Hi, I'd like you to design our waiter robot. Mid-sized restaurants are short of runners at peak hours, and they want something guests will photograph: a waitress figure in white and pink, about 1.55 m tall, with a lit face and a tray rack in her hands. She follows the 30 mm magnetic strip that our installers already lay, and stops at 125 kHz cards under the floor covering. We expect to build 200 a year.

She carries two trays with 5 kg on each. A tray takes two 210 mm plates side by side, with 250 mm of free height over the lower one, and the food sits between 650 and 1,150 mm above the floor. Aisles are tight, so keep her within 600 mm wide and 800 mm long, able to turn on the spot in a 1.2 m circle. Floors are level tile or laminate. I want 0.7 m/s on a clear run, and an eight-hour shift on one charge at 24 V and about 50 W. She must weigh under 65 kg, because two people lift her out of the van.

People will get in her way, going out and coming back, and she has to notice them. When someone hits the stop button or the power fails, she halts within half a metre, also on a mopped floor. Left on a 1:12 ramp with full trays, she stays put, yet staff can roll her aside when she is stopped or switched off. She mustn't fall over when someone pushes her shoulder with 50 N, or leans on the front edge of a full tray with 150 N. Soup will get spilled on her. We're a small metal and plastics shop, and we have no laminating room, so fibreglass is out.

# The design

## What the dining room asks

I carry 55 kg as the estimated mass, so 65 kg (638 N) with food. Three loads size the structure:

- food (98 N) and rack (about 34 N), 320 mm ahead of the middle;
- a lean of 150 N, worst at a tray's front corner, 455 mm ahead and 250 mm aside;
- a push of 50 N at the shoulder, 1,170 mm up.

## Trays in front, turning in 1.2 m

| Choice | Option | Worked out | Result |
|---|---|---|---|
| Drive axle | across the middle | tray corners sweep 1,024 mm | taken |
| | 188 mm further back | they sweep 1,369 mm | misses 1.2 m |
| Drive wheels | fixed, level with four castors | a dip takes the load off a wheel | no grip |
| | on sprung arms | 9.6 mm of travel each way | taken |
| Trays' support | bracket through the belly | short, but opens the body just where soup falls | out |
| | steel inside the arms | 103 N m in one arm, no opening | taken |
| Large shells | injection moulded | a steel mould for an 889 mm high skirt, for 200 sets a year | out |
| | vacuum-formed halves | one-sided moulds | taken |

The two batteries (12.6 kg) stand low, 140 mm behind the axle, and balance the rack.

## Grip and brakes from two sprung wheels

Each wheel hangs on a swing arm, with its pivot 110 mm ahead of the axle. The spring gives 1.44 N/mm × 36 mm = 52 N, which is 52 × 186/110 = 88 N at the wheel. With about 31 N of the drive's own weight, the tyre presses with 119 N. The castors carry the other 400 N, about 100 N each on average; they are rated 40 kg.

Rolling takes about 0.025 × 638 = 16 N, and a start at 0.3 m/s² another 20 N. That is 36 × 0.053/2 = 0.95 N m a wheel. A 25 W, 3,000 rpm motor with a 20:1 gearbox gives 0.08 × 20 × 0.92 = 1.47 N m, and the 106 mm wheel runs at 0.83 m/s.

The pivot lies only 40 mm above the floor, so braking takes just 40/110 = 0.36 of the tyre's force off its load. A spring-applied brake of 0.1 N m on each motor gives 0.1 × 20/0.92/0.053 = 41 N at the tyre (the gears' friction helps), 82 N for the pair. On a wet floor (friction 0.3) the tyres pass 64 N. A full robot on 1:12 pulls with 53 N.

The gearbox carries little wheel load: the axle has two 6201 bearings of its own. If a hump lifts the robot onto both drive wheels, each takes 320 N, and the outer bearing sees 320 × 19/10 = 608 N, which is small for a 6201.

## Upright on a 512 mm skirt

The shoulders set the width at 525 mm, and I keep the skirt inside them. Castors need room to swivel, so they stand only 124 mm out. Eight ball castors just inside the hem, 2 mm off the floor, catch the robot when it tilts.

Pushed sideways when empty, it rests on balls 224 mm out: 540 N × 0.216 m = 117 N m. The drive springs take back about 43 N m, which leaves 74/1.17 = 63 N. For a lean on the corner of a full tray, the same sum gives (110 − 8 − 42)/0.30 = 200 N.

## Food hung from steel

The load runs from the trays through stainless side frames and hand plates to 25 × 2 mm arm tubes, a shoulder bar and a 40 × 40 × 2 mm column. With the lean at a corner, one arm takes 181 × 0.455 + 66 × 0.32 = 103 N m, or 134 MPa in the tube below its clamp (770 mm³). At the cross hole inside the clamp about half of that moment is left, on 490 mm³. The column sees 110 N m forward and 38 N m sideways, about 50 MPa at its cross holes. Both are S235.

The plastic skins carry only themselves and the small units set in them. Skirt and torso are screwed on through wide holes under thick washers, so each shell finds its own place on the welded frame.

## What the main pieces are made from

| Pieces | Material | Process |
|---|---|---|
| Skirt, hatch, belt, torso, chest surround, head, elbows, forearms | ABS, 2 to 4 mm | vacuum-formed in shapes that draw, trimmed, painted |
| Shoulder caps, upper arms, ears, collar | ABS | injection moulded, painted |
| Shell ribs, lugs, waist plates, bulkheads, head hoop | ABS sheet | laser-cut, bonded |
| Neck | ABS | turned from thick tube |
| Visor; chest panel | acrylic | vacuum-formed; laser-cut |
| Chassis, decks, swing arms, frame plates and brackets | S235 | laser-cut, folded where needed, powder-coated |
| Column, shoulder bar, neck post | S235 square tube | sawn, welded |
| Arm tubes | S235 tube | bent, drilled |
| Wheel hubs, bearing housings, outriggers | aluminium 6061-T6 | turned |
| Jaws, palm saddles, pivot blocks | aluminium 6061-T6 | sawn, milled |
| Guide brackets, head frame, board panel | aluminium 5052-H32 | laser-cut, the first two folded |
| Axles, pivot pins | C45 | turned |
| Pillars, spring guides, sleeves | 11SMnPb30 | turned or parted from bar |
| Side frames, hand plates | stainless 304 | laser-cut, folded, polished |
| Tray rims; floors | bamboo; plywood | routed, lacquered |

Guide brackets and outriggers are aluminium because steel near the guide sensors would disturb their reading of the strip. I buy gearmotors, tyres, bearings, castors, batteries, sensors, switches, screen and loudspeaker.

## Seeing, stopping and wiring

Eight ultrasonic sensors watch the way: three low in front, two under the lower tray, three behind. A wheel held back with 1.5 N m also stops the drive. The stop button cuts the drive relay and the brake coils, but leaves the logic alive. A separate release button feeds the brake coils past the main switch.

The harness is tied up the column. Head, right arm and torso back each unplug, and the motor leads have slack for the swing arms. The tray sensors' lead runs inside the right arm and comes down behind the lower tray; over the tray's corner it would take free height from the food.

## Closing her up, and getting back in

The chassis gets its castors and drives first, then decks, column, boards and batteries. The skirt halves close round it. The head is screwed to the shoulder frame on the bench, and the frame is bolted on; then come arms, torso and rack. Batteries, fuses and boards are reached through a 220 × 530 mm opening in the skirt's back.

## Against the brief

- **Height, width, length:** met; 1,550, 525 and 718 mm.
- **Turning circle:** met; 1,024 mm.
- **Mass:** estimated at 55 kg; to be weighed.
- **Trays:** plates and food height met; 468 × 250 mm inside, food at 654 and 1,014 mm.
- **Free height over the lower tray:** met; 354 mm between the hands, which stand 266 mm apart, and 909 − 654 = 255 mm under hands and forearms. With the tray 70 mm higher and the forearms 20 mm lower, only 165 mm would be left there. The tray's rear edge stands 185 − 176 = 9 mm off the skirt. Food and a full lean turn the hands by about 0.011 rad, which swings that edge back 0.011 × 285 = 3 mm; the upright tubes, shoulder bar and column add about 2 mm, so some 4 mm stay. To be tested under the lean.
- **Payload:** met; 5 kg a tray. Tubes and column see less than above, and the hand plates 66 × 75/225 = 22 MPa.
- **Speed:** met; 0.83 m/s.
- **Eight hours:** 400 of 528 Wh at 50 W; to be tested on aged batteries. At 80% of their capacity they hold 422 Wh at best, so the age for changing them has to be set.
- **Strip and cards:** two guide sensors, 25 mm above the floor, and a 125 kHz reader; to be tested on site.
- **Noticing people:** missed at a touch; what the ultrasonic sensors see is to be tested. There is no bumper: before her release she needs soft contact strips on trays and hem that stop her. A strip that gives 15 mm is enough only up to 0.83 × √(15/370) = 0.17 m/s, since she takes about 370 mm to stop from full speed on a wet floor; the brakes' response lowers that further. So the strips' depth, her speed near people and the strips' wiring have to be worked out together, and how hard she still pushes has to be measured.
- **Halt:** about 0.3 m dry and under 0.4 m wet, plus the brakes' response, which may take (0.5 − 0.37)/0.83 = 0.16 s at most; to be tested.
- **Ramp:** met; 64 N wet against 53 N.
- **Rolling aside:** met while the battery has charge; a flat one needs the charger first, or two people to lift her aside. That stays open: the brakes need a hand release, or the buyer has to say whether this will do.
- **Push and lean:** about 63 N sideways and 200 N at the tray corner; fore and aft isn't shown: the middle of the full trays hangs 90 mm ahead of the front balls, so a push from behind has to be worked out with the weighed centre of mass. All to be tested.
- **Spills:** the torso laps 14 mm over the belt, and ribs back its seams; it sheds soup but isn't sealed. The hatch needs a gasket along its upper edge, above fuses and boards. To be tested.
- **Fibreglass:** none in the shells.
- **Figure:** white and pink, with a face board behind the visor; how brightly it shows is to be tested.
- **200 a year:** not shown; the shop's hours and the cost of the small moulds have to be worked out.

Weak spots: climbing 1:12 with full trays needs 53 + 16 = 69 N, above the 55 N rating. A 2 mm lip taken from rest is beyond it too. If the buyer wants her to drive over either, she needs stronger gearmotors. Changing a wheel or motor means taking off the backs of torso and skirt.

The model doesn't have the contact strips or the hatch's gasket yet.

design.py (build123d, millimetres) builds the pieces and their assembly, and ends with product, the parts list, where each made piece names the folder of its shop programs. Its other words: bodies: what moves as one, the first standing still; joins: how the copies of a body hold; joints: a tree, each at 0 in the pose drawn; stops: copies that meet at the end of a range; couples: gears, screws, belts and cables; rolls: how it runs on the floor; springs: their two ends; cables: drawn only; order: each copy with the way it comes from, and how far; show: about six seconds of the product at work; along: threaded on before the wire is fixed; carries: the load of its use; yearly: how many are made in a year; spec: the ratings, loads, sizes and flows of such a product; drives: what moves each axis; tools: tool points with their payload. Part 1 of 4:

FILE: design.py
"""Track-guided waiter robot with two trays. It faces -y; its left side is +x."""

import math
from bisect import bisect
from functools import cache
from itertools import accumulate

from build123d import *


# Skin. A row is: place along the body, half width, low side, high side, fullness (2 is an ellipse).
DRAFT, GLUE, SEAM = 1.5, 0.12, 0.18
SPLIT = 1  # the gap between the halves of skirt and torso, which are screwed on one by one
SKIRT = [(5, 249, -251, 251, 3), (45, 255, -258, 258, 3), (100, 256, -260, 260, 3), (280, 244, -248, 248, 2.85), (470, 219, -220, 220, 2.65),
         (560, 202, -200, 200, 2.55), (726, 166, -153, 153, 2.45), (864, 126, -106, 106, 2.3), (915, 109, -88, 88, 2.3)]
HEM_Z, SKIRT_TOP, SKIRT_WALL = 15, 904, 4
BELT = [(879, 117, -96, 96, 2.3), (886, 123, -102, 102, 2.3), (895, 128, -107, 107, 2.3), (903, 130, -109, 109, 2.3), (913, 130, -109, 109, 2.3),
        (922, 127, -105, 105, 2.3), (928, 121, -99, 99, 2.3), (932, 113, -90, 90, 2.3), (938, 110, -86, 86, 2.3), (947, 110, -86, 86, 2.3), (956, 110, -86, 86, 2.3)]
BELT_Z, BELT_TOP, BELT_WALL = 886, 950, 2  # the belt's neck stands inside the torso, so that a spill runs off outside
TORSO = [(918, 113, -90, 90, 2.3), (965, 125, -98, 98, 2.3), (1035, 146, -112, 112, 2.5), (1085, 160, -121, 121, 2.7), (1140, 167, -126, 126, 3.1), (1190, 167, -125, 125, 3.2),
         (1222, 164, -121, 121, 2.9), (1245, 151, -109, 109, 2.5), (1262, 130, -92, 92, 2.3), (1277, 98, -72, 72, 2.2), (1291, 52, -50, 50, 2)]
TORSO_Z, TORSO_TOP, TORSO_WALL = 936, 1282, 3  # 2 clear of belt, collar and shoulders, for the scatter of frame and shells
SIDE_RIB_ZS, SHOULDER_RIB_ZS, TORSO_RIB_W = (955, 1114), (1226, 1280), 12  # ribs close the torso's seams from behind
TORSO_FLAT, TORSO_BLEND, ARMHOLE_R, ARMHOLE_X = 100, 25, 54, 168.5  # flats under the chest surround and on the back
CHEST_Z, CHEST_W, CHEST_H, CHEST_R, CHEST_LAP, CHEST_WALL = 1148, 158, 141, 30, 4, 2
SURROUND = [(0, 1247), (75, 1244), (116, 1226), (134, 1175), (119, 1105), (79, 1043), (0, 1015)]
SURROUND_HIGH, SURROUND_ROLL, SURROUND_WALL = 20, 26, 2.5
HEAD_Z, HEAD_R, HEAD_WALL, HEAD_CUT = 1426, 124, 2, 1314
VISOR_HALF, VISOR_CORNER_Z, VISOR_TOP, VISOR_LOW, VISOR_R, VISOR_LAP, VISOR_BACK, VISOR_WALL = 124, 1454, 1497, 1368, 26, 8, 22, 2
EAR_R, EAR_X, EAR_WALL = 41, 137, 2
COLLAR = [(72, 0), (116, 26), (144, 84)]
COLLAR_Z, COLLAR_HIGH, COLLAR_FRONT, COLLAR_SLOPE, COLLAR_WALL = 1284, 69, -58, 0.4, 2.5
NECK_R, NECK_BORE, NECK_CUP, NECK_TOP = 48, 64, 74, 1334
NECK_Z, CUP_R = COLLAR_Z + COLLAR_WALL, HEAD_R - HEAD_WALL - GLUE
SCARF = [(1205, 70, 82, 190, 136), (1219, 42, 100, 230, 133), (1234, 2, 117, 200, 128), (1246, -18, 125, 176, 123), (1258, -28, 127, 166, 113), (1271, -33, 125, 154, 115),
         (1284, -40, 126, 146, 108), (1298, -49, 131, 143, 115), (1312, -57, 136, 144, 109), (1327, -66, 135, 142, 116), (1342, -76, 122, 129, 107)]  # z, from x, to x, half width, depth

# Arms
SHOULDER_Z, SHOULDER_R, SHOULDER_X, SHOULDER_LONG, SHOULDER_ROUND, SHOULDER_WALL = 1170, 55, 173.5, 89, 36, 3
SHOULDER_PLATE_R = 53
ARM_X, ELBOW_Z, ARM_YAW, ARM_WALL = 211, 933, 6, 2
ELBOW_R, CUFF_R, CUFF_START, CUFF_END = 37, 32.5, 37, 55
UPPER_ARM_LONG, UPPER_ARM_R = 170, (35, 37)
ARM_HUB, ARM_WEB, ARM_WEB_ROOT, ARM_RIBS, ARM_RIB_T = 21, 1.3, 2.6, 6, 1.3  # the upper arm's seat on the arm tube; the ribs that carry it, and the web, which thins toward the skin
BULKHEAD_AT = 62  # the skin's second seat on the arm tube, in the forearm
FOREARM = [(28, 35, -35, 35, 2), (62, 35, -35, 35, 2), (125, 33, -31, 31, 2), (200, 28, -23, 23, 2.1), (238, 30, -19, 19, 2.3), (290, 39, -17, 17, 2.5),
           (335, 41, -17, 17, 2.5), (352, 41, -17, 17, 2.5)]
ARM_TUBE_D, ARM_TUBE_WALL, ARM_BEND, ARM_TUBE_HIGH, ARM_TUBE_LONG = 25, 2, 50, 259, 365
PALM_AT, PALM_PITCH, SADDLE, SADDLE_TOP, PLUG_D, PLUG_LONG = 322, 60, (16, 80, 10), 19.5, 20, 84
WEB_HOLE_AT, WRIST_HOLE_AT, LEAD_HOLE = 23.5, 150, 13  # the tray sensors' lead passes the arm with its M8 plugs on
CAP_SCREWS, CAP_BOSS_Z = [(-11, 29), (11, 29)], 64
CAP_TAB_W, CAP_TAB_Y, CAP_TAB_LONG, CAP_LOCK_AT = 20, 40, 22, 15  # a bracket in each cap is screwed down on a tab of the shoulder plate

# Trays and rack
TRAY_W, TRAY_D, TRAY_H, TRAY_R, TRAY_ZS = 500, 270, 42, 20, (648, 1008)  # 250 free under the forearms, and 9 from the lower tray to the skirt
TRAY_SIDE, TRAY_END, TRAY_INNER_R, TRAY_FLOOR, TRAY_LIP, TRAY_LAP = 10, 16, 8, 6, 4, 15
LAP_PLAY, FLOOR_PLAY, FLOOR_HOLE, PILOT = 0.1, 0.15, 3.8, (2.7, 13)
HANDLE, HANDLE_Z, ARCH_HALF, ARCH_RISE = (90, 18), 27, 112, 8
ARCH_R, END_H = (ARCH_HALF ** 2 + ARCH_RISE ** 2) / (2 * ARCH_RISE), TRAY_H + ARCH_RISE
LOWER_SCREWS, UPPER_SCREWS = TRAY_SCREWS = [[(x, y) for x in (-241.5, 241.5) for y in (-out, out)] for out in (70, 88)]
DRIVER_HOLE = 8  # in the lower ledges, for the upper tray's screws and their 370 long driver
RACK_T, RACK_X, RACK_HALF, RACK_LEG, RACK_RETURN, RACK_LEDGE, RACK_BAND = 2, 252, 108, 20, 10, 18, (897, 955)
HAND_PLATE_T, HAND_PLATE_LONG, HAND_PLATE_IN, RACK_BOLTS, RACK_BOLT_Z = 3, 150, 158, (-55, 55), 920
RACK_Y = -PALM_AT * math.cos(math.radians(ARM_YAW))
PALM_X = ARM_X - PALM_AT * math.sin(math.radians(ARM_YAW))
PALM_Z = ELBOW_Z + SADDLE_TOP
SONAR_FACE, SONAR_D, SONAR_HOLE, SONAR_LONG = 23, 18, 18.25, 20
SKIRT_SONARS, SKIRT_SONAR_Z = (-163, 0, 163), 288  # three more look backward, the middle one from the hatch
SONAR_NUT_SEATS = (0.4, 0.1, 0.4)  # a nut bridges the hollow of the skirt by so much
TRAY_SONARS, TRAY_SONAR_Y, TRAY_SONAR_DROP, HANGER_SCREWS = (-110, 110), -122, 21, [(-15, 16), (15, 16)]

# Running gear; along a drive, sizes count outward from the gearhead's face
WHEEL_D, WHEEL_W, HUB_D, HUB_RECESS, HUB_WEB, TRACK = 106, 24, 90, 80, 12, 386
TYRE_W, TYRE_BAND, TYRE_SEAT, HUB_LIP = 22, 2, HUB_D + 0.18, 93  # the tread is cast on a steel band, which is pressed on up to the hub's lip
AXLE_Z, DRIVE_X = WHEEL_D / 2, 136
GEAR_SQUARE, GEAR_LONG, GEAR_OFFSET, GEAR_PCD, GEAR_BOSS, GEAR_SHAFT, RATIO = 80, 32, 15, 94, (34, 6), (10, 28), 20
MOTOR_D, MOTOR_LONG, BRAKE_D, BRAKE_LONG, ENCODER_LONG = 60, 75, 44, 14, 8
MOTOR_SHAFT = 13  # shorter than the gap between the two encoders, so that a motor draws out of its gearhead
BEARING_BORE, BEARING_D, BEARING_W, BEARING_AT = 12, 32, 10, 33  # bearing 6201
JOURNAL_D, SEAT_D = BEARING_BORE + 0.01, BEARING_D - 0.01  # fits k6 and M7
HOUSING_D, HOUSING_LONG, HOUSING_FLANGE, HOUSING_PCD, HOUSING_THROAT, HOUSING_SINK = 42, 52, (64, 6.5), 53, 27, 9.2
CIRCLIP_GROOVE = (33.7, 1.3)  # DIN 472 for a bore of 32
AXLE_AT, SOCKET_D, SOCKET_DEEP, SOCKET_SLOT, KEY_W, KEY_LONG, KEY_DEEP = 7, 18, 23, 20, 4, 10, 2.5  # key DIN 6885 4 x 4
SET_AT, PINION = 19, (11.9, 8, 16.5)  # the axle's set screw; the gearhead's input pinion
WHEEL_AT = TRACK / 2 - TYRE_W / 2 - DRIVE_X
WEB_AT, CLIP_AT = WHEEL_AT + WHEEL_W - HUB_WEB, BEARING_AT + 2 * BEARING_W
AXLE_LONG = WHEEL_AT + WHEEL_W - 0.5 - AXLE_AT
SWING_T, SWING_WIDE, SWING_WEB_Z, SWING = 4, 56, 18, 5  # swing arm; its travel in degrees each way, 9.6 at the wheel; the foot of a 1:12 ramp takes 8
PIVOT_Y, PIVOT_Z, PIVOT_D, PIVOT_BLOCK, BUSH = -110, 40, 10, (53, 40, 40), (12, 11, 18, 1)  # the pivot lies low, so that braking and reversing take little load off the wheel
PIVOT_X, PIVOT_SCREWS = DRIVE_X - SWING_WIDE / 2, [(x, y) for x in (-16, 16) for y in (-14, 14)]
# 52 N on the spring loads a wheel with 119 N, of which braking leaves 104: the brakes' 41 N a wheel need a friction of 0.4.
SPRING_X, SPRING_Y, SPRING_D, SPRING_WIRE, SPRING_FREE, SPRING_COILS = DRIVE_X - 21, 76, 22, 1.8, 84, 9
GUIDE_D, GUIDE_NECK, BUMP_GAP, DROOP_GAP = 16, 10, 16.7, 17.3
SUNK_HOLE, SUNK_D = 6.4, 13.6  # for a countersunk M6
CASTOR_HIGH, CASTOR_D, CASTOR_TRAIL, CASTOR_PLATE = 70, 50, 20, (54, 54, 2.5)
CASTORS = [(side * 124, end * 188) for end in (-1, 1) for side in (1, -1)]  # as far out as they can swivel inside the hem
CASTOR_HOLES = [(x, y) for x in (-20, 20) for y in (-20, 20)]
# Eight ball castors stand just inside the hem and just off the floor, and catch the robot when it is pushed or leant on
OUTRIGGERS, OUTRIGGER_GAP, OUTRIGGER_D = [(i * x, j * y) for x, y in ((224, 90), (50, 230)) for i in (1, -1) for j in (1, -1)], 2, 22
BALL_D, BALL_CASTOR, BALL_STUD = 19, (28, 28), (8, 10)  # across and high; the stud's thread and length
OUTRIGGER_Z = OUTRIGGER_GAP + BALL_CASTOR[1]
OUTRIGGER_LONG = CASTOR_HIGH - OUTRIGGER_Z

# Base frame
CHASSIS, CHASSIS_T, DECK_T, PILLAR_LONG, PILLAR_AF = (476, 484, 180), 5, 3, 100, 14
WHEEL_BAY, BAY_RIM = (80, 232, WHEEL_D + 12), 14  # a wheel slides off its axle inside the bay, and lifts out
BAY_RIB = (5, 164, 20)  # welded on edge along each bay's rim, which ties the plate's front to its rear
FLOOR_Z = CASTOR_HIGH + CHASSIS_T
MIDDLE_Z = FLOOR_Z + PILLAR_LONG
TOP_Z = MIDDLE_Z + DECK_T + PILLAR_LONG
FOOT_Z = TOP_Z + DECK_T
SPRING_Z, PIVOT_BLOCK_Z = SWING_WEB_Z + SWING_T, CASTOR_HIGH - PIVOT_BLOCK[2]
SPRING_FITTED = CASTOR_HIGH - SPRING_Z
PILLARS = [(x, y) for x in (104, -104) for y in (-150, 112)]
BATTERY, BATTERY_Y, TIE_X, THIN_T = (77, 181, 167), 140, 87, 2
BATTERY_TOP = FLOOR_Z + THIN_T + BATTERY[2]
GUIDE_SENSOR, GUIDE_SENSOR_Y, GUIDE_SENSOR_Z, GUIDE_SENSOR_PITCH, GUIDE_SCREW_Y = (150, 18, 30), 188, 25, 100, 168
GUIDE_SCREW_Z = GUIDE_SENSOR_Z + GUIDE_SENSOR[2] / 2
READER, READER_Y, READER_PITCH, READER_SPACER = (90, 60, 20), -112, 104, 20
READER_SLEEVE = (10, 4.5, READER_SPACER)
LUG_AT, REAR_LUG_AT = (172, 128), (96, 227)  # a driver on a rear lug's screw stands out through the hatch
LUG_T, LUG_W, LUG_EDGE, RIB_T, RIB_W, RIB_ZS = 10, 60, 13, 8, 20, (110, 870)
LUG_HOLE, TORSO_HOLE, THICK_WASHER = 7.5, 6, {4: 1.6, 5: 2}  # wide, under thick captive washers, so that each shell finds its own place
LUGS = [(side * x, end * y) for (x, y), end in ((LUG_AT, -1), (REAR_LUG_AT, 1)) for side in (1, -1)]
HATCH, HATCH_Z, HATCH_LAP, HATCH_SCREWS = (220, 530, 40), 350, 24, [(x, z) for x in (-122, 122) for z in (130, 350, 570)]  # it opens on batteries, fuses and boards
HATCH_WALL, BOSS_D, BOSS_LONG, CHARGE_AT = 2.5, 18, 10, (165, 400)

# Column and shoulder frame
TUBE, TUBE_WALL, PLATE_T, BAR_HALF = 40, 2, 6, ARM_X + 27
JAW, JAW_BOLTS, JAW_BACK = (50, 30, 16), (-18.5, 0, 18.5), TUBE / 2 - TUBE_WALL  # two jaws in each end of the bar clamp an arm tube; the middle bolt passes through it
CLAMP_JAW, CLAMP_BACK, ARM_SEAT = (JAW[0], 25, 15), JAW_BACK - 1, ARM_TUBE_D + 0.5  # the rear jaw has room to back off while the tube goes in
FOOT, FOOT_BOLTS = (150, 140), [(x, y) for x in (-58, 58) for y in (-53, 53)]
FLANGE, FLANGE_NOTCH, FLANGE_BOLTS = (110, 96), (54, 22), [(x, y) for x in (-40, 40) for y in (-33, 33)]
CRUSH_SLEEVE, SLEEVE_HOLE = (10, 6.6, TUBE - 0.2), 10.4  # keeps a cross bolt from crushing a tube; its hole has room for the powder coat
WAIST_Z, WAIST_SCREW_Y, WAIST_TAB, WAIST_FLOAT = SKIRT_TOP + GLUE, 71, (24, 61), 3  # the skirt stands on its lugs, and floats up or down at the waist
WAIST_SLEEVE = (8, 5.5, RIB_T + 2 * WAIST_FLOAT)
COLUMN_Z, COLUMN_TOP = FOOT_Z + PLATE_T, SHOULDER_Z - TUBE / 2 - 2 * PLATE_T
POST_Z, POST_TOP = SHOULDER_Z + TUBE / 2, COLLAR_Z - DECK_T
NECK_SCREWS, NECK_CABLE = [(x, y) for x in (-16, 16) for y in (-37, 37)], (0, 26)
GROMMET_HOLE, LEAD_SLOT, ARM_CABLE, GUIDE_CABLES = 9, 6.5, (-28, -22), [(-26, -197), (90, 197)]  # each hole is slotted to the edge, and takes its lead sideways
# Leads that are tied to the column: x, y, diameter
RISERS = {"feed": (14, 21.7, 3), "return": (9, 21.7, 3), "stop": (-22.2, 4, 4), "release": (-22.2, -4, 4), "screen": (22.2, 8, 4), "head": (-23.2, 12, 6), "tray": (-22.2, -12, 4)}
RISER_ZS, TIE_ZS = (715, 805), (725, 790)
BRACKET_Z, BRACKET_H, BRACKET_HALF, BRACKET_BRIM, BRACKET_BOLTS = 1085, 72, 44, 24, (-17, 17)
TORSO_SCREWS, CLINCH_HOLE, ACCESS_HOLE = [(x, BRACKET_Z + z) for x in (-60, 60) for z in (-24, 8)], 5.4, 14
CHEST_SCREWS = [(x, 2 * BRACKET_Z - z) for x, z in TORSO_SCREWS]  # the front bracket is upside down; screw, washer and driver pass the rear one's access holes

# Electrics
SCREEN, SCREEN_CUT, SCREEN_Z = (140, 90, 7), (118, 70, 22), 1172
SCREEN_SCREWS = [(x, SCREEN_Z + z) for x in (-64.5, 64.5) for z in (-30, 30)]
STOP_AT, POWER_AT, RELEASE_AT, BUTTON_D = (-21, 1085), (23, 1085), (0, 1025), 22  # IEC 60947-5-1 holes of 22.3
BUTTONS = [STOP_AT, POWER_AT, RELEASE_AT]
PCB_T, STANDOFF, PCB_INSET, PCB_CORNER = 1.6, 10, 5, 3
PANEL, PANEL_Z, PANEL_BOLTS = (184, 240), 495, (420, 603)  # on the back of the column, facing the hatch
CONTROLLER, CONTROLLER_AT, CONTROLLER_POSTS = (170, 110), (0, 535), [(-12, 46), (4, -34)]  # two more posts take the push of the plugs
DRIVER, DRIVERS_AT = (70, 56), [(48, 420), (-48, 420)]
FACE_BOARD, FACE_Z, HEAD_FRAME_HALF, HEAD_FRAME_SCREWS = (150, 80), 1436, 48, [(-40, 0), (40, 0)]
SPEAKER, SPEAKER_Z, SPEAKER_PITCH, MIC_D, MIC_AT = 57, 1400, 47, 9.7, (44, 270)
HEAD_SCREW_DIP, HEAD_SCREW_TURNS = 30, (55, 125, 235, 305)
RAIL_Y, RAIL_LONG, RAIL_SCREWS = 150, 230, (-107, 107)  # DIN rail 35 x 7.5; its screws are tapped into the deck, outside the wing nuts' swing
RAIL_Z = FOOT_Z + 7.5
MODULES = {"charge": (78, 18, 62), "fuse": (58, 18, 62), "breaker": (38, 18, 68), "plus": (12, 26, 42), "relay": (-18, 28, 66), "minus": (-50, 26, 42),
           "release": (-76, 18, 62)}  # place on the rail, width, height
ARM_COUPLING, NECK_COUPLING, NECK_COUPLING_Z = (10, 50), (23, 8, 26), 1222  # plug and socket, mated
POWER_COUPLING, STOP_COUPLING, BACK_COUPLING_AT = (16, 12, 34), (18, 8, 26), (104, 41, 1040)  # the torso's back unplugs at both sides
LOOP_X, LOOP_ZS = 72, (1005, 1120)  # its leads hang in service loops, so that it can stand 300 off while they are plugged
# Sockets on the boards: x, y, JST series, ways. XH is for 5 V alone; at 24 V each job has a series and a number of ways of its own
CONTROLLER_PLUGS = {"screen": (-30, 46, "XH", 4), "head": (12, 46, "XH", 8), "stop": (36, 46, "PH", 3), "tray": (56, 46, "XH", 5), "release": (61, 35, "PH", 6),
                    "supply": (-76, 28, "VH", 3), "charger": (-76, 8, "XH", 2), "left rear sonar": (-76, -10, "XH", 4), "rear guide": (-76, -30, "PH", 5),
                    "front sonars": (76, 26, "XH", 6), "reader": (76, 6, "XH", 4), "right rear sonar": (76, -12, "XH", 4), "front guide": (76, -30, "PH", 5),
                    "left drive": (-48, -46, "XH", 9), "left brake": (-24, -46, "PH", 2), "relay": (-10, -46, "PH", 4), "hatch sonar": (7, -46, "XH", 4),
                    "right brake": (24, -46, "PH", 2), "right drive": (48, -46, "XH", 9)}
DRIVER_PLUGS = {"signal": (0, 21, "XH", 9), "supply": (-18, -21, "VH", 2), "motor": (0, -21, "VH", 4), "encoder": (18, -21, "XH", 4)}
FACE_PLUGS = {"head": (0, -15, "XH", 8), "speaker": (32, -15, "XH", 2), "microphone": (-32, -15, "XH", 2)}

PILLAR_THREAD, GUIDE_THREAD, AXLE_THREAD, PIVOT_THREAD, OUTRIGGER_THREAD = 15, 12, 13, 13, 13  # tapped lengths
PITCH = {3: 0.5, 4: 0.7, 5: 0.8, 6: 1, 8: 1.25}
UP, DOWN = (Align.CENTER, Align.CENTER, Align.MIN), (Align.CENTER, Align.CENTER, Align.MAX)
CUT, KEEP = Mode.SUBTRACT, Mode.INTERSECT
UPRIGHT = Plane((0, 0, 0), x_dir=(0, 0, 1), z_dir=(0, 1, 0))
SIDES = (1, -1)
X, Y, Z = Vector(1, 0, 0), Vector(0, 1, 0), Vector(0, 0, 1)


# ---------------------------------------------------------------- modelling helpers

def section(x, half, low, high, n, lean):
    """The outline across X at x: a superellipse of power n, whose halves lean in from the seam by their draft."""
    edges, seam = [], (low + high) / 2
    for depth in (high - seam, low - seam):
        drawn = lean * abs(depth)
        turns = [k * math.pi / 400 for k in range(401)]
        rise = [abs(math.sin(t)) ** (2 / n) if 0 < k < 400 else 0 for k, t in enumerate(turns)]
        fine = [Vector(x, (half - drawn * r) * math.copysign(abs(math.cos(t)) ** (2 / n), math.cos(t)), seam + depth * r) for t, r in zip(turns, rise)]
        run = [0, *accumulate((b - a).length for a, b in zip(fine, fine[1:]))]
        spots = [(bisect(run, s := run[-1] * k / 16) - 1, s) for k in range(1, 16)]
        points = [fine[0], *(fine[i] + (fine[i + 1] - fine[i]) * ((s - run[i]) / (run[i + 1] - run[i])) for i, s in spots), fine[-1]]
        ways = [Vector(0, -drawn, way * depth).normalized() * (run[-1] / 16) for way in (1, -1)]
        edges.append(Edge.make_spline(points, ways, parameters=list(range(17)), scale=False))
    return Wire(edges)


def even(rows, count):
    """So many rows at even steps, on curves that pass through the given ones and never overshoot them."""
    steps = [math.hypot(b[0] - a[0], max(abs(v - u) for u, v in zip(a[1:4], b[1:4]))) for a, b in zip(rows, rows[1:])]
    rates = [[(v - u) / h for u, v in zip(a, b)] for a, b, h in zip(rows, rows[1:], steps)]
    slopes = [rates[0], *([2 * p * q / (p + q) if p * q > 0 else 0 for p, q in zip(a, b)] for a, b in zip(rates, rates[1:])), rates[-1]]
    out = []
    for i in range(count):
        s, k = i * sum(steps) / (count - 1), 0
        while k < len(steps) - 1 and s > steps[k]:
            s, k = s - steps[k], k + 1
        t, h = s / steps[k], steps[k]
        out.append([(1 + 2 * t) * (1 - t) ** 2 * a + t * (1 - t) ** 2 * h * p + t * t * (3 - 2 * t) * b + t * t * (t - 1) * h * q
                    for a, b, p, q in zip(rows[k], rows[k + 1], slopes[k], slopes[k + 1])])
    return out


def reach(row, way):
    """How far a row's outline stands out along a direction in its plane."""
    _, half, low, high, n = row
    power = n / (n - 1)
    return ((half * way.X) ** power + ((high - low) / 2 * way.Y) ** power) ** (1 / power)


def inset(row, fine, wall):
    """The row that lies one wall further in (further out, if negative), square to the skin at its sides and on its diagonal."""
    x, half, low, high, _ = row
    near = [(f, math.sqrt(wall ** 2 - (f[0] - x) ** 2)) for f in fine if abs(f[0] - x) < abs(wall)]
    way, diagonal = math.copysign(1, wall), Vector((high - low) / 2, half).normalized()
    sides = [sign * min(sign * f[k] - r for f, r in near) for k, sign in ((1, way), (2, -way), (3, way))]
    corner = way * min(way * reach(f, diagonal) - r for f, r in near)
    fullness = bisect(range(1500, 5000), corner, key=lambda n: reach((x, *sides, n / 1000), diagonal))
    return x, *sides, 1.5 + fullness / 1000


def body(rows, wall=0, at=UPRIGHT, count=18):
    """A smooth solid through the rows; with wall, the room inside it."""
    fine = even(rows, 8000)
    laid = [inset(row, fine, wall) if wall else row for row in even(rows, count)]
    return Solid.make_loft([at * section(*row, math.tan(math.radians(DRAFT))) for row in laid])


def slab(x=(-600, 600), y=(-600, 600), z=(-100, 1700)):
    """All that lies between those limits."""
    return Solid.make_box(x[1] - x[0], y[1] - y[0], z[1] - z[0], Plane((x[0], y[0], z[0])))


def half(side, z=(-100, 1700), x=(-600, 600), gap=SPLIT):
    """The rear (1) or front (-1) side of the seam."""
    return slab(x, sorted((side * gap / 2, side * 600)), z)


def at(point, axis=Z, across=None):
    """The place whose z runs along the axis."""
    return Location(Plane(point, x_dir=across, z_dir=axis))


def rod(point, way, d, long):
    return Solid.make_cylinder(d / 2, long, Plane(point, z_dir=way))


def bore(spot, d, deep=12):
    """A hole square to a skin, at a (point, outward normal)."""
    return rod(spot[0] + spot[1] * 5, -spot[1], d, deep + 5)


def through(outline, side):
    """An outline in x and z, run out to the rear (1) or the front (-1)."""
    return Solid.extrude(outline, Y * side * 400)


def flange(point, out, toward, wide, leg, t):
    """A square bend of inner radius t and its leg, on a sheet's edge: point is the edge's middle, on the inner face."""
    with BuildPart() as p:
        with BuildSketch(Plane(point, x_dir=out, z_dir=Vector(out).cross(toward))):
            with Locations((0, t)):
                Circle(2 * t)
                Circle(t, mode=CUT)
                Rectangle(2 * t, 2 * t, align=(Align.MIN, Align.MAX), mode=KEEP)
            if leg:
                with Locations((t, t)):
                    Rectangle(t, leg, align=(Align.MIN, Align.MIN))
        extrude(amount=wide / 2, both=True)
    return p.part


def turned(*profile):
    """A solid of revolution about z, from (radius, z) corners."""
    with BuildPart() as p:
        with BuildSketch(Plane.XZ):
            Polygon(*profile, align=None)
        revolve(axis=Axis.Z)
    return p.part


def blind(point, way, d, full, core, deep):
    """A drilled hole that ends in the drill's point, opened to d for the length full (a thread or a reamed seat)."""
    cone = core / 2 / math.tan(math.radians(59))
    steps = [(d / 2, full), (core / 2, full)] * (d != core)
    return turned((0, 0), (d / 2, 0), *steps, (core / 2, deep), (0, deep + cone)).moved(at(point, way))


def countersink(point, way, d):
    return Solid.make_cone(d / 2, 1, d / 2 - 1, Plane(point, z_dir=way))


def holes(points, d):
    """Round holes, for a sketch."""
    return Sketch([Pos(*point) * Face(Wire.make_circle(d / 2)) for point in points])


def keyhole(point, angle):
    """A grommet's hole, and the slot by which its lead comes in from the edge that lies at that angle."""
    with BuildSketch(mode=Mode.PRIVATE) as s:
        with Locations(point):
            Circle(GROMMET_HOLE / 2)
            Rectangle(60, LEAD_SLOT, rotation=angle, align=(Align.MIN, Align.CENTER))
    return s.sketch


def corners(size, centre=(0, 0)):
    """A board's four screws."""
    return [(centre[0] + i * (size[0] / 2 - PCB_INSET), centre[1] + j * (size[1] / 2 - PCB_INSET)) for i in SIDES for j in SIDES]


def ring_of(d, count=4, start=45):
    return [(d / 2 * math.cos(a := math.radians(start + k * 360 / count)), d / 2 * math.sin(a)) for k in range(count)]


# ---------------------------------------------------------------- the skin's bodies and outlines

@cache
def skirt_body(wall=0):
    return body(SKIRT, wall)


@cache
def belt_body(wall=0):
    return body(BELT, wall, count=26)


@cache
def chest_body(wall=0):
    return body(TORSO, wall, count=24)


@cache
def torso_body(side, wall=0):
    """One side of the torso, with its flat and the two armholes."""
    with BuildPart() as p:
        add(chest_body(wall) & slab(y=sorted((-side, side * (TORSO_FLAT - wall)))))
        fillet(p.faces().filter_by(Plane.XZ).sort_by(Axis(Vector(), Y * side))[-1].edges(), TORSO_BLEND - wall)
        add(rod((-ARMHOLE_X - 8, -side, SHOULDER_Z), X, 2 * (ARMHOLE_R - wall), 2 * ARMHOLE_X + 16))
    return p.part


def head_body(wall=0):
    return Solid.make_sphere(HEAD_R - wall).moved(at((0, 0, HEAD_Z), Z, X))


def elbow_body(wall=0):
    with BuildPart() as p:
        Sphere(ELBOW_R - wall, rotation=(0, 0, 225))
        for way in (X, Y):
            add(rod(way * 10, way, 2 * (CUFF_R - wall), CUFF_END - 4))
    return p.part


@cache
def forearm_body(wall=0):
    """Forearm and hand along x; the last section swings round into the fingertips."""
    limb = body(FOREARM, wall, Plane.XY, 16)
    last = limb.faces().sort_by(Axis.X)[-1] & slab(y=(-100, 0))
    return limb.fuse(Solid.revolve(last.faces()[0], 180, Axis((FOREARM[-1][0], 0, 0), Z)))


@cache
def on_skirt(x, z, side, wall=0):
    """The point of the skirt at x and z, and the outward normal there."""
    point, normal = max(skirt_body(wall).find_intersection_points(Axis((x, 0, z), Y)), key=lambda hit: side * hit[0].Y)
    return point, normal * math.copysign(1, side * normal.Y)


def on_head(dip, turn):
    """The point of the head that lies dip degrees from its lowest, and the outward normal there."""
    dip, turn = math.radians(dip), math.radians(turn)
    normal = Vector(math.sin(dip) * math.cos(turn), math.sin(dip) * math.sin(turn), -math.cos(dip))
    return Z * HEAD_Z + normal * HEAD_R, normal


def rounded(w, h, r):
    with BuildSketch() as s:
        RectangleRounded(w, h, r)
    return s.face()


def panel_outline(w, h, r, z):
    return Plane.XZ * Pos(0, z) * rounded(w, h, r)


def visor_outline():
    with BuildSketch() as s:
        with BuildLine():
            for z in (VISOR_TOP, VISOR_LOW):
                ThreePointArc((-VISOR_HALF, VISOR_CORNER_Z), (0, z), (VISOR_HALF, VISOR_CORNER_Z))
        make_face()
        fillet(s.vertices(), VISOR_R)
    return Plane.XZ * s.face()


@cache
def surround_body(wall=0):
    """A cushion on the torso's flat: the outline rolls inward on a quarter ellipse. With wall, its room."""
    edge = Edge.make_spline([Vector(x, 0, z) for x, z in SURROUND], [X, -X])
    foot, top = math.radians(10), math.radians(80)
    high, sections = SURROUND_HIGH / (math.sin(top) - math.sin(foot)), []
    for turn in map(math.radians, (2, 17, 33, 49, 65, 80)):
        normal = Vector(high * math.cos(turn), SURROUND_ROLL * math.sin(turn)).normalized()
        inward, rise = SURROUND_ROLL * (1 - math.cos(turn)) + wall * normal.X, high * (math.sin(turn) - math.sin(foot)) - wall * normal.Y
        points = [edge @ (k / 14) + Y.cross(edge % (k / 14)) * inward - Y * (TORSO_FLAT + rise) for k in range(15)]
        side = Edge.make_spline(points, [X, -X])
        sections.append(Wire([side, side.mirror(Plane.YZ)]))
    return Solid.make_loft(sections)


def chest_outline():
    return panel_outline(CHEST_W, CHEST_H, CHEST_R, CHEST_Z)


def hatch_outline():
    return panel_outline(*HATCH, HATCH_Z)


def screen_outline():
    return panel_outline(SCREEN_CUT[0] + 1, SCREEN_CUT[1] + 1, 6, SCREEN_Z)


def saddle_outline():
    return Pos(PALM_AT, 0) * rounded(SADDLE[1] + 8, SADDLE[0] + 2, 6)


def skirt_sonars(side):
    """Their spots on the skirt; the middle one behind lies on the hatch."""
    spots = [on_skirt(x, SKIRT_SONAR_Z, side) for x in SKIRT_SONARS]
    return spots if side < 0 else [spots[0], on_hatch(spots[1]), spots[2]]


def on_hatch(spot):
    """The spot of the hatch that lies over a spot of the skirt."""
    return spot[0] + spot[1] * (GLUE + HATCH_WALL), spot[1]


def hatch_spots():
    return [on_skirt(x, z, 1) for x, z in HATCH_SCREWS]


def hatch_holes():
    return [(on_hatch(spot), 4.5) for spot in hatch_spots()] + [(skirt_sonars(1)[1], SONAR_HOLE)]


def skirt_holes(side):
    """(spot, diameter): the sonars; behind, also the hatch screws and the charging socket."""
    if side < 0:
        return [(spot, SONAR_HOLE) for spot in skirt_sonars(side)]
    return [(spot, 4.5) for spot in hatch_spots()] + [(on_skirt(*CHARGE_AT, 1), 16)] + [(spot, SONAR_HOLE) for spot in skirt_sonars(side)[::2]]


def torso_holes(side):
    sizes = [(spot, 4.5) for spot in CHEST_SCREWS]
    if side > 0:
        sizes = [(spot, TORSO_HOLE) for spot in TORSO_SCREWS] + [(spot, 3.4) for spot in SCREEN_SCREWS] + [(spot, BUTTON_D + 0.25) for spot in BUTTONS]
    return [((Vector(x, side * TORSO_FLAT, z), Y * side), d) for (x, z), d in sizes]


def head_holes(side):
    """The screws into the neck; the microphone's seat under the chin; the loudspeaker's grille behind."""
    screws = [(on_head(HEAD_SCREW_DIP, turn), 4.5) for turn in HEAD_SCREW_TURNS if side * (180 - turn) > 0]
    if side < 0:
        return screws + [(on_head(*MIC_AT), MIC_D + 0.2)]
    return screws + [(on_head(70 + dip, 90 + turn), 4) for turn, dip in [(0, 0), *ring_of(9, 6, 0), *ring_of(18, 12, 0)]]


# ---------------------------------------------------------------- skirt and waist

def make_skirt_half(side):
    with BuildPart() as p:
        add(skirt_body() & half(side, (HEM_Z, SKIRT_TOP)))
        add(skirt_body(SKIRT_WALL), mode=CUT)
        add([bore(spot, d) for spot, d in skirt_holes(side)], mode=CUT)
        if side > 0:
            add(through(hatch_outline(), side), mode=CUT)
    return p.part


def make_skirt_front():
    return make_skirt_half(-1)


def make_skirt_back():
    return make_skirt_half(1)


def make_hatch():
    wide, high = (v / 2 + HATCH_LAP for v in HATCH[:2])
    with BuildPart() as p:
        add(skirt_body(-GLUE - HATCH_WALL) & slab((-wide, wide), (0, 400), (HATCH_Z - high, HATCH_Z + high)))
        add(skirt_body(-GLUE), mode=CUT)
        add([bore(spot, d) for spot, d in hatch_holes()], mode=CUT)
    return p.part


def make_hatch_boss():
    with BuildPart() as p:
        Cylinder(BOSS_D / 2, BOSS_LONG, align=UP)
        chamfer(p.edges().filter_by(GeomType.CIRCLE).sort_by(Axis.Z)[-1], 1)
        Hole(4 / 2)
    return p.part


def make_skirt_rib():
    """Bonded into the back half at the side seam; the front half locates on it."""
    edge = [(r[1] - RIB_T / 2 * math.tan(math.radians(DRAFT)), r[0]) for r in (inset(r, even(SKIRT, 4000), SKIRT_WALL + GLUE) for r in even(SKIRT, 18))]
    with BuildPart() as p:
        with BuildSketch():
            with BuildLine():
                outer = Spline(*edge)
                inner = Spline(*[(x - RIB_W, z) for x, z in edge])
                Line(outer @ 0, inner @ 0)
                Line(outer @ 1, inner @ 1)
            make_face()
            with Locations((0, RIB_ZS[0])):
                Rectangle(600, RIB_ZS[1] - RIB_ZS[0], align=(Align.CENTER, Align.MIN), mode=KEEP)
        extrude(amount=RIB_T / 2, both=True)
    return p.part


def plan(rows, z, wall):
    """The outline of a skin's room at that height, laid flat."""
    fine = even(rows, 8000)
    row = inset(min(fine, key=lambda r: abs(r[0] - z)), fine, wall)
    return Face(UPRIGHT * section(0, *row[1:], math.tan(math.radians(DRAFT))))


def make_lug(spot, corner, size):
    """From its screw, which is the origin, out to the skirt, to which it is bonded."""
    with BuildPart() as p:
        with BuildSketch():
            add(plan(SKIRT, FLOOR_Z + LUG_T / 2, SKIRT_WALL + GLUE).moved(Location(-Vector(spot))))
            with Locations(corner):
                RectangleRounded(*size, 6, align=(Align.MIN, Align.MIN), mode=KEEP)
            Circle(LUG_HOLE / 2, mode=CUT)
        extrude(amount=LUG_T / 2, both=True)
    return p.part


def make_skirt_lug():
    return make_lug(LUG_AT, (-LUG_EDGE, -LUG_W / 2), (2 * LUG_W, LUG_W))


def make_rear_lug():
    return make_lug(REAR_LUG_AT, (-LUG_EDGE, -LUG_EDGE), (LUG_W, LUG_W))


def make_waist_plate():
    """Closes the top of one half of the skirt, and slides on a sleeve on the column's tab."""
    with BuildPart() as p:
        with BuildSketch():
            add(plan(BELT, SKIRT_TOP, BELT_WALL + GLUE))
            RectangleRounded(150, 120, 40, mode=CUT)
            with Locations((0, -SPLIT / 2)):
                Rectangle(300, 200, align=(Align.CENTER, Align.MAX), mode=KEEP)
            add(holes([(0, -WAIST_SCREW_Y)], WAIST_SLEEVE[0] + 1), mode=CUT)
        extrude(amount=RIB_T, dir=Z)
    return p.part


def make_belt_half():
    with BuildPart() as p:
        add(belt_body() & half(-1, (BELT_Z, BELT_TOP)))
        add(belt_body(BELT_WALL), mode=CUT)
    return p.part


# ---------------------------------------------------------------- torso

def make_torso_half(side):
    with BuildPart() as p:
        add(torso_body(side) & half(side, (TORSO_Z, TORSO_TOP), (-ARMHOLE_X, ARMHOLE_X)))
        add(torso_body(side, TORSO_WALL), mode=CUT)
        add([bore(spot, d) for spot, d in torso_holes(side)], mode=CUT)
        if side > 0:
            add(through(screen_outline(), side), mode=CUT)
    return p.part


def make_torso_front():
    return make_torso_half(-1)


def make_torso_back():
    return make_torso_half(1)


def make_torso_rib(zs, inward):
    """Bonded into the front half behind the seam, which it closes; the back half locates on it."""
    seam = Plane.XZ.offset(RIB_T / 2)
    room = seam.to_local_coords((chest_body(TORSO_WALL + GLUE) & Face.make_rect(600, 3000, seam)).faces()[0])
    with BuildPart() as p:
        with BuildSketch():
            add(room)
            add(room.moved(Location(Vector(TORSO_RIB_W, 0).rotate(Axis.Z, inward))), mode=CUT)
            with Locations((NECK_R + TORSO_RIB_W, zs[0])):
                Rectangle(200, zs[1] - zs[0], align=(Align.MIN, Align.MIN), mode=KEEP)
        extrude(amount=RIB_T / 2, both=True)
    return p.part


def make_side_rib():
    return make_torso_rib(SIDE_RIB_ZS, 180)


def make_shoulder_rib():
    return make_torso_rib(SHOULDER_RIB_ZS, 225)


def make_chest_surround():
    """The raised frame that carries the chest panel and hides the bosses of the torso's screws."""
    with BuildPart() as p:
        add(surround_body() & slab(y=(-200, -TORSO_FLAT - SEAM)))
        add([surround_body(SURROUND_WALL), through(chest_outline(), -1)], mode=CUT)
    return p.part


def make_chest_panel():
    with BuildPart() as p:
        with BuildSketch():
            RectangleRounded(CHEST_W + 2 * CHEST_LAP, CHEST_H + 2 * CHEST_LAP, CHEST_R + CHEST_LAP)
        extrude(amount=CHEST_WALL)
    return p.part


def collar_body(wall=0):
    """The bowl from which the collar is cut; with wall, its room."""
    with BuildPart() as p:
        with BuildSketch(Plane.XZ) as s:
            arc = Edge.make_three_point_arc(*COLLAR)
            with Locations(arc.arc_center):
                Circle(arc.radius - wall)
            with Locations((0, wall)):
                Rectangle(200, COLLAR[-1][1], align=(Align.MIN, Align.MIN), mode=KEEP)
            with Locations((0, wall)):
                Rectangle(COLLAR[0][0] - 10, COLLAR[-1][1], align=(Align.MIN, Align.MIN))
            fillet(s.vertices().group_by(Axis.Y)[0].sort_by(Axis.X)[-1], 12 - wall)
        revolve(axis=Axis.Z)
    return p.part


def over_collar():
    """All above the collar's edge, which rises from the throat to the nape."""
    nape = COLLAR_FRONT + (COLLAR_HIGH - COLLAR_WALL) / COLLAR_SLOPE
    with BuildPart() as p:
        with BuildSketch(Plane.YZ):
            Polygon((-300, COLLAR_WALL), (COLLAR_FRONT, COLLAR_WALL), (nape, COLLAR_HIGH), (300, COLLAR_HIGH), (300, 200), (-300, 200), align=None)
        extrude(amount=300, both=True)
    return p.part


def collar_holes():
    return [rod((x, y, 0), Z, d, COLLAR_WALL) for (x, y), d in [((0, 0), NECK_BORE), *((spot, 5.5) for spot in NECK_SCREWS)]]


def make_collar():
    with BuildPart() as p:
        add(collar_body())
        add([collar_body(COLLAR_WALL), over_collar(), *collar_holes()], mode=CUT)
    return p.part


def make_scarf():
    """A neckerchief, knotted under the left ear."""
    def fold(z, x0, x1, wide, deep):
        front = [Vector(x := x0 + (x1 - x0) * k / 8, -deep * (1 - abs(x / wide) ** 2.4) ** (1 / 2.4), z) for k in range(9)]
        back = [Vector(v.X * 0.98, v.Y + 2.5, z) for v in front]
        return Wire([Edge.make_spline(front, parameters=list(range(9))), Edge.make_line(front[-1], back[-1]),
                     Edge.make_spline(back[::-1], parameters=list(range(9))), Edge.make_line(back[0], front[0])])
    band = NECK_Z + 11
    with BuildPart() as p:
        add(Solid.make_loft([fold(*row) for row in SCARF], ruled=True))
        add(make_sleeve(2 * NECK_R + 5, 2 * NECK_R - 2, 16).moved(Location((0, 0, band - 8))))
        for start, end in ((Vector(-40, -30, band), Vector(-60, -104, 1328)), (Vector(40, -30, band), Vector(118, -50, 1338))):
            add(rod(start, end - start, 6, (end - start).length))
        with Locations((122, -50, 1339)):
            Sphere(17, rotation=(90, 0, 0))
    return p.part


# ---------------------------------------------------------------- head

def make_neck():
    """Its cup fits the inside of the head."""
    centre, high = HEAD_Z - NECK_Z, NECK_TOP - NECK_Z
    with BuildPart() as p:
        with Locations((0, 0, centre)):
            Sphere(CUP_R)
        Cylinder(NECK_CUP, high, align=UP, mode=KEEP)
        Cylinder(NECK_R, high, align=UP)
        Hole(NECK_BORE / 2)
        add([blind(*hole) for hole in neck_holes()], mode=CUT)
    return p.part


def neck_holes():
    """(mouth, way in, thread, its length, core, depth)."""
    cup = [on_head(HEAD_SCREW_DIP, turn) for turn in HEAD_SCREW_TURNS]
    return ([((x, y, 0), Z, 5, 13, 4.2, 16) for x, y in NECK_SCREWS] + [((x, y, NECK_TOP - NECK_Z), -Z, 4, 11, 3.3, 14) for x, y in HEAD_FRAME_SCREWS]
            + [(point - normal * HEAD_WALL - Z * NECK_Z, -normal, 4, 9, 3.3, 11) for point, normal in cup])


def make_head_half(side):
    with BuildPart() as p:
        add(head_body() & half(side, (HEAD_CUT, 1600), gap=SEAM))
        add(head_body(HEAD_WALL), mode=CUT)
        add([bore(spot, d) for spot, d in head_holes(side)], mode=CUT)
        if side < 0:
            add(through(visor_outline(), side), mode=CUT)
    return p.part


def make_head_front():
    return make_head_half(-1)


def make_head_back():
    return make_head_half(1)


def make_visor():
    with BuildPart() as p:
        add(head_body(HEAD_WALL + GLUE) & slab(y=(-200, -VISOR_BACK), z=(VISOR_LOW - VISOR_LAP, VISOR_TOP + VISOR_LAP)))
        add(head_body(HEAD_WALL + GLUE + VISOR_WALL), mode=CUT)
    return p.part


def make_head_hoop():
    """Bonded into the front half; the back half locates on it, and springs out from under the ears for service."""
    outer = HEAD_R - HEAD_WALL - GLUE
    with BuildPart() as p:
        with BuildSketch():
            Circle(outer)
            Circle(outer - 10, mode=CUT)
            with Locations((0, NECK_TOP + 14 - HEAD_Z)):
                Rectangle(300, 100, align=(Align.CENTER, Align.MAX), mode=CUT)
        extrude(amount=RIB_T / 2, both=True)
    return p.part


def ear_body(wall=0):
    """Along z from the head's centre."""
    with BuildPart() as p:
        with Locations((0, 0, 100)):
            Cone(EAR_R + 2 - wall, EAR_R - 2 - wall, EAR_X - 100, align=UP)
        with Locations((0, 0, EAR_X - 110)):
            Sphere(110 - wall, mode=KEEP)
        fillet(p.edges().filter_by(lambda e: e.is_closed).sort_by(Axis.Z)[-1], 6 - wall)
    return p.part


def under_ear():
    return Solid.make_sphere(HEAD_R + GLUE)


def make_ear():
    with BuildPart() as p:
        add(ear_body())
        add([ear_body(EAR_WALL), under_ear()], mode=CUT)
    return p.part


def make_head_frame():
    """Carries the face board in front and the loudspeaker behind."""
    t, r = THIN_T, HEAD_FRAME_HALF
    face, speaker = FACE_Z - NECK_TOP, SPEAKER_Z - NECK_TOP
    with BuildPart() as p:
        with BuildSketch():
            Rectangle(2 * r, 2 * r)
            Circle(NECK_BORE / 2, mode=CUT)
            add(holes(HEAD_FRAME_SCREWS, 4.5), mode=CUT)
        extrude(amount=t)
        add([flange((0, side * r, t), Y * side, Z, 80, 0, t) for side in SIDES])
        with BuildSketch(Plane.XZ.offset(r + t)):
            with Locations((0, 2 * t)):
                Rectangle(80, face, align=(Align.CENTER, Align.MIN))
            with Locations((0, face)):
                RectangleRounded(FACE_BOARD[0] + 4, FACE_BOARD[1] + 4, 6)
                RectangleRounded(110, 50, 8, mode=CUT)
            add(holes(corners(FACE_BOARD, (0, face)), 4.2), mode=CUT)
        extrude(amount=t)
        with BuildSketch(Plane.XZ.offset(-r - 2 * t)):
            with Locations((0, 2 * t)):
                Rectangle(80, speaker + 32, align=(Align.CENTER, Align.MIN))
            with Locations((0, speaker)):
                Circle(26, mode=CUT)
                with GridLocations(SPEAKER_PITCH, SPEAKER_PITCH, 2, 2):
                    Circle(3.4 / 2, mode=CUT)
        extrude(amount=t)
    return p.part


# ---------------------------------------------------------------- arms

def cap_body(wall=0):
    """The shoulder along z from the shoulder plate, which its rim hides; with wall, its room."""
    long = SHOULDER_LONG + DECK_T - wall
    with BuildPart() as p:
        with Locations((0, 0, -DECK_T)):
            Cone(SHOULDER_R - wall, SHOULDER_R - wall - long * math.tan(math.radians(1)), long, align=UP)
        fillet(p.edges().filter_by(GeomType.CIRCLE).sort_by(Axis.Z)[-1], SHOULDER_ROUND - wall)
        if wall == SHOULDER_WALL:
            add(turned((0, -DECK_T), (SHOULDER_PLATE_R + 0.4, -DECK_T), (SHOULDER_PLATE_R + 0.3, 0), (0, 0)))
    return p.part


def cap_slot():
    """The way in for the upper arm, open to the rim."""
    r, z = UPPER_ARM_R[1] + 0.5, ARM_X - SHOULDER_X
    with BuildPart() as p:
        with BuildSketch(Plane.XZ.offset(20)):
            with Locations((0, z)):
                Circle(r)
            Polygon((-r - 2, -DECK_T), (r + 2, -DECK_T), (r, z), (-r, z), align=None)
        extrude(amount=60)
    return p.part


def cap_bosses():
    """For the inserts, cored down to the wall."""
    with BuildPart() as p:
        with Locations(*[(x, y, CAP_BOSS_Z) for x, y in CAP_SCREWS]):
            Cone(4.3, 4.5, SHOULDER_LONG - CAP_BOSS_Z, align=UP)
            Cylinder(5 / 2, 9, align=UP, mode=CUT)
            Cone(2.45, 2.2, SHOULDER_LONG - CAP_BOSS_Z, align=UP, mode=CUT)
        add(cap_body(SHOULDER_WALL / 2), mode=KEEP)
    return p.part


def make_shoulder_cap():
    with BuildPart() as p:
        add(cap_body())
        add([cap_body(SHOULDER_WALL), cap_slot()], mode=CUT)
        add(cap_bosses())
    return p.part

def make_cap_bracket():
    """Screwed to the cap's bosses; its long leg slides through the shoulder plate's notch onto the tab."""
    t, (boss_x, boss_y) = THIN_T, CAP_SCREWS[1]
    with BuildPart() as p:
        with BuildSketch(Plane.XY.offset(CAP_BOSS_Z - t)):
            with Locations((0, boss_y)):
                RectangleRounded(2 * boss_x + 12, 12, 3)
                Rectangle(CAP_TAB_W, CAP_TAB_Y - t - boss_y, align=(Align.CENTER, Align.MIN))
            add(holes(CAP_SCREWS, 4.5), mode=CUT)
        extrude(amount=t)
        add(flange((0, CAP_TAB_Y - t, CAP_BOSS_Z - t), Y, -Z, CAP_TAB_W, CAP_BOSS_Z - 2 * t + CAP_TAB_LONG, t))
        with BuildSketch(Plane.XZ.offset(-CAP_TAB_Y)):
            with Locations((0, -CAP_LOCK_AT)):
                SlotOverall(6.5, 4.5, rotation=90)
        extrude(amount=-t, mode=CUT)
    return p.part


def upper_arm_rooms():
    """The socket for the elbow, and the long room above the web, with the ribbed hub for the arm tube and the hole for the cable."""
    web, r = CUFF_END - CUFF_START + 1, ARM_TUBE_D / 2
    hub = web + ARM_WEB + ARM_HUB
    with BuildPart() as socket:
        Cone(CUFF_R + 0.4, CUFF_R + GLUE, web, align=UP)
        fillet(socket.faces().sort_by(Axis.Z)[-1].edges(), 0.5)
    with BuildPart() as room:
        with Locations((0, 0, web + ARM_WEB)):
            Cone(UPPER_ARM_R[0] - ARM_WALL, UPPER_ARM_R[1] - ARM_WALL, UPPER_ARM_LONG - web - ARM_WEB, align=UP)
        add(turned((0, web), (CUFF_R - 2, web + ARM_WEB), (r + 2.45, web + ARM_WEB_ROOT), (r + 2.1, hub), (0, hub)), mode=CUT)
        fillet(room.faces().sort_by(Axis.Z)[0].outer_wire().edges(), 0.5)
        with BuildSketch(Plane.XY.offset(web + ARM_WEB)):
            with PolarLocations(r, ARM_RIBS):
                Rectangle(UPPER_ARM_R[1] - r, ARM_RIB_T, align=(Align.MIN, Align.CENTER))
        extrude(amount=ARM_HUB - 2, taper=0.75, mode=CUT)
        add([turned((0, web), (r + 0.05, web), (r + 0.3, hub), (0, hub)), rod((0, WEB_HOLE_AT, web), Z, LEAD_HOLE, ARM_WEB_ROOT)])
    return socket.part, room.part


def make_upper_arm():
    with BuildPart() as p:
        Cone(*UPPER_ARM_R, UPPER_ARM_LONG, align=UP)
        add(upper_arm_rooms(), mode=CUT)
    return p.part


def make_elbow_half():
    with BuildPart() as p:
        add(elbow_body() & slab((-100, CUFF_END), (-100, CUFF_END), (SEAM / 2, 100)))
        add(elbow_body(ARM_WALL), mode=CUT)
    return p.part


def make_forearm_half(opening):
    with BuildPart() as p:
        add(forearm_body() & slab(x=(CUFF_START, 500), z=(SEAM / 2, 100)))
        add([forearm_body(ARM_WALL), opening], mode=CUT)
    return p.part


def make_forearm_top():
    return make_forearm_half(Solid.extrude(saddle_outline(), Z * 60))


def make_forearm_bottom():
    return make_forearm_half(rod((WRIST_HOLE_AT, 0, 0), Z, LEAD_HOLE, 60))


def make_bulkhead():
    """Bonded on the arm tube and into both halves of the forearm; z runs toward the hand."""
    with BuildSketch() as s:
        add(plan(FOREARM, BULKHEAD_AT + RIB_T, ARM_WALL + GLUE))
        Circle(ARM_TUBE_D / 2 + GLUE, mode=CUT)
        add(holes([(0, -WEB_HOLE_AT)], LEAD_HOLE), mode=CUT)
    return flat(s.sketch, RIB_T)


def arm_tube_holes(side):
    """(mouth, way in, diameter, depth): the middle shoulder bolt, which sets the arm's height and yaw, the two palm screws, and the plug's screw."""
    way = Y.rotate(Axis.Z, side * ARM_YAW)
    return [(Z * (SHOULDER_Z - ELBOW_Z) - way * ARM_TUBE_D / 2, way, 6.6, ARM_TUBE_D + 5),
            *((Vector(0, -PALM_AT + k * PALM_PITCH / 2, ARM_TUBE_D / 2), -Z, d, 8) for k, d in ((1, 6.6), (-1, 6.6), (0, 4.5)))]


def make_arm_tube(side):
    with BuildPart() as p:
        with BuildLine():
            FilletPolyline((0, 0, ARM_TUBE_HIGH), (0, 0, 0), (0, -ARM_TUBE_LONG, 0), radius=ARM_BEND)
        with BuildSketch(Plane.XY.offset(ARM_TUBE_HIGH)):
            Circle(ARM_TUBE_D / 2)
            Circle(ARM_TUBE_D / 2 - ARM_TUBE_WALL, mode=CUT)
        sweep()
        add([rod(*hole) for hole in arm_tube_holes(side)], mode=CUT)
    return p.part


def make_left_arm_tube():
    return make_arm_tube(1)


def make_right_arm_tube():
    return make_arm_tube(-1)


def make_hand_plug():
    """Gives the palm screws their thread inside the arm tube; a screw of its own keeps it in place without them."""
    with BuildPart() as p:
        Cylinder(PLUG_D / 2, PLUG_LONG, rotation=(90, 0, 0))
        with GridLocations(0, PALM_PITCH, 1, 2):
            Hole(6 / 2)
        Hole(4 / 2)
    return p.part


def make_palm_saddle():
    """Located on the head of the plug's screw."""
    with BuildPart() as p:
        with Locations((0, 0, SADDLE_TOP)):
            Box(*SADDLE, align=DOWN)
        Cylinder(ARM_TUBE_D / 2, SADDLE[1], rotation=(90, 0, 0), mode=CUT)
        with GridLocations(0, PALM_PITCH, 1, 2):
            Hole(6.6 / 2)
        Hole(8 / 2)
    return p.part


# ---------------------------------------------------------------- trays and rack

def floor_outline(play=0):
    return rounded(TRAY_W - 2 * TRAY_LIP - 2 * play, TRAY_D - TRAY_SIDE - 2 * play, TRAY_R - TRAY_LIP - play)


LAP_X = TRAY_W / 2 - TRAY_END - TRAY_INNER_R


def end_outline():
    with BuildSketch() as s:
        RectangleRounded(TRAY_W, TRAY_D, TRAY_R)
        RectangleRounded(TRAY_W - 2 * TRAY_END, TRAY_D - 2 * TRAY_SIDE, TRAY_INNER_R, mode=CUT)
        with Locations((LAP_X - TRAY_LAP, 0)):
            Rectangle(100, 400, align=(Align.MIN, Align.CENTER), mode=KEEP)
    return s.face()


def make_tray_end():
    """Arched over its hand hole, half-lapped to the sides and rebated for the floor."""
    with BuildPart() as p:
        extrude(end_outline(), END_H + 1, dir=Z)
        with BuildSketch(Plane.YZ):
            with Locations((0, TRAY_H)):
                Rectangle(2 * TRAY_D, 2 * ARCH_RISE, align=(Align.CENTER, Align.MIN))
            with Locations((0, END_H - ARCH_R)):
                Circle(ARCH_R, mode=CUT)
        extrude(amount=TRAY_W, mode=CUT)
        add(slab(x=(0, LAP_X), z=(0, TRAY_H / 2)), mode=CUT)
        extrude(floor_outline(), TRAY_FLOOR, dir=Z, mode=CUT)
        with BuildSketch(Plane.YZ):
            with Locations((0, HANDLE_Z)):
                SlotOverall(*HANDLE)
        extrude(amount=TRAY_W, mode=CUT)
        add([blind((x, y, TRAY_FLOOR), Z, *PILOT, *PILOT) for x, y in LOWER_SCREWS + UPPER_SCREWS if x > 0], mode=CUT)
    return p.part
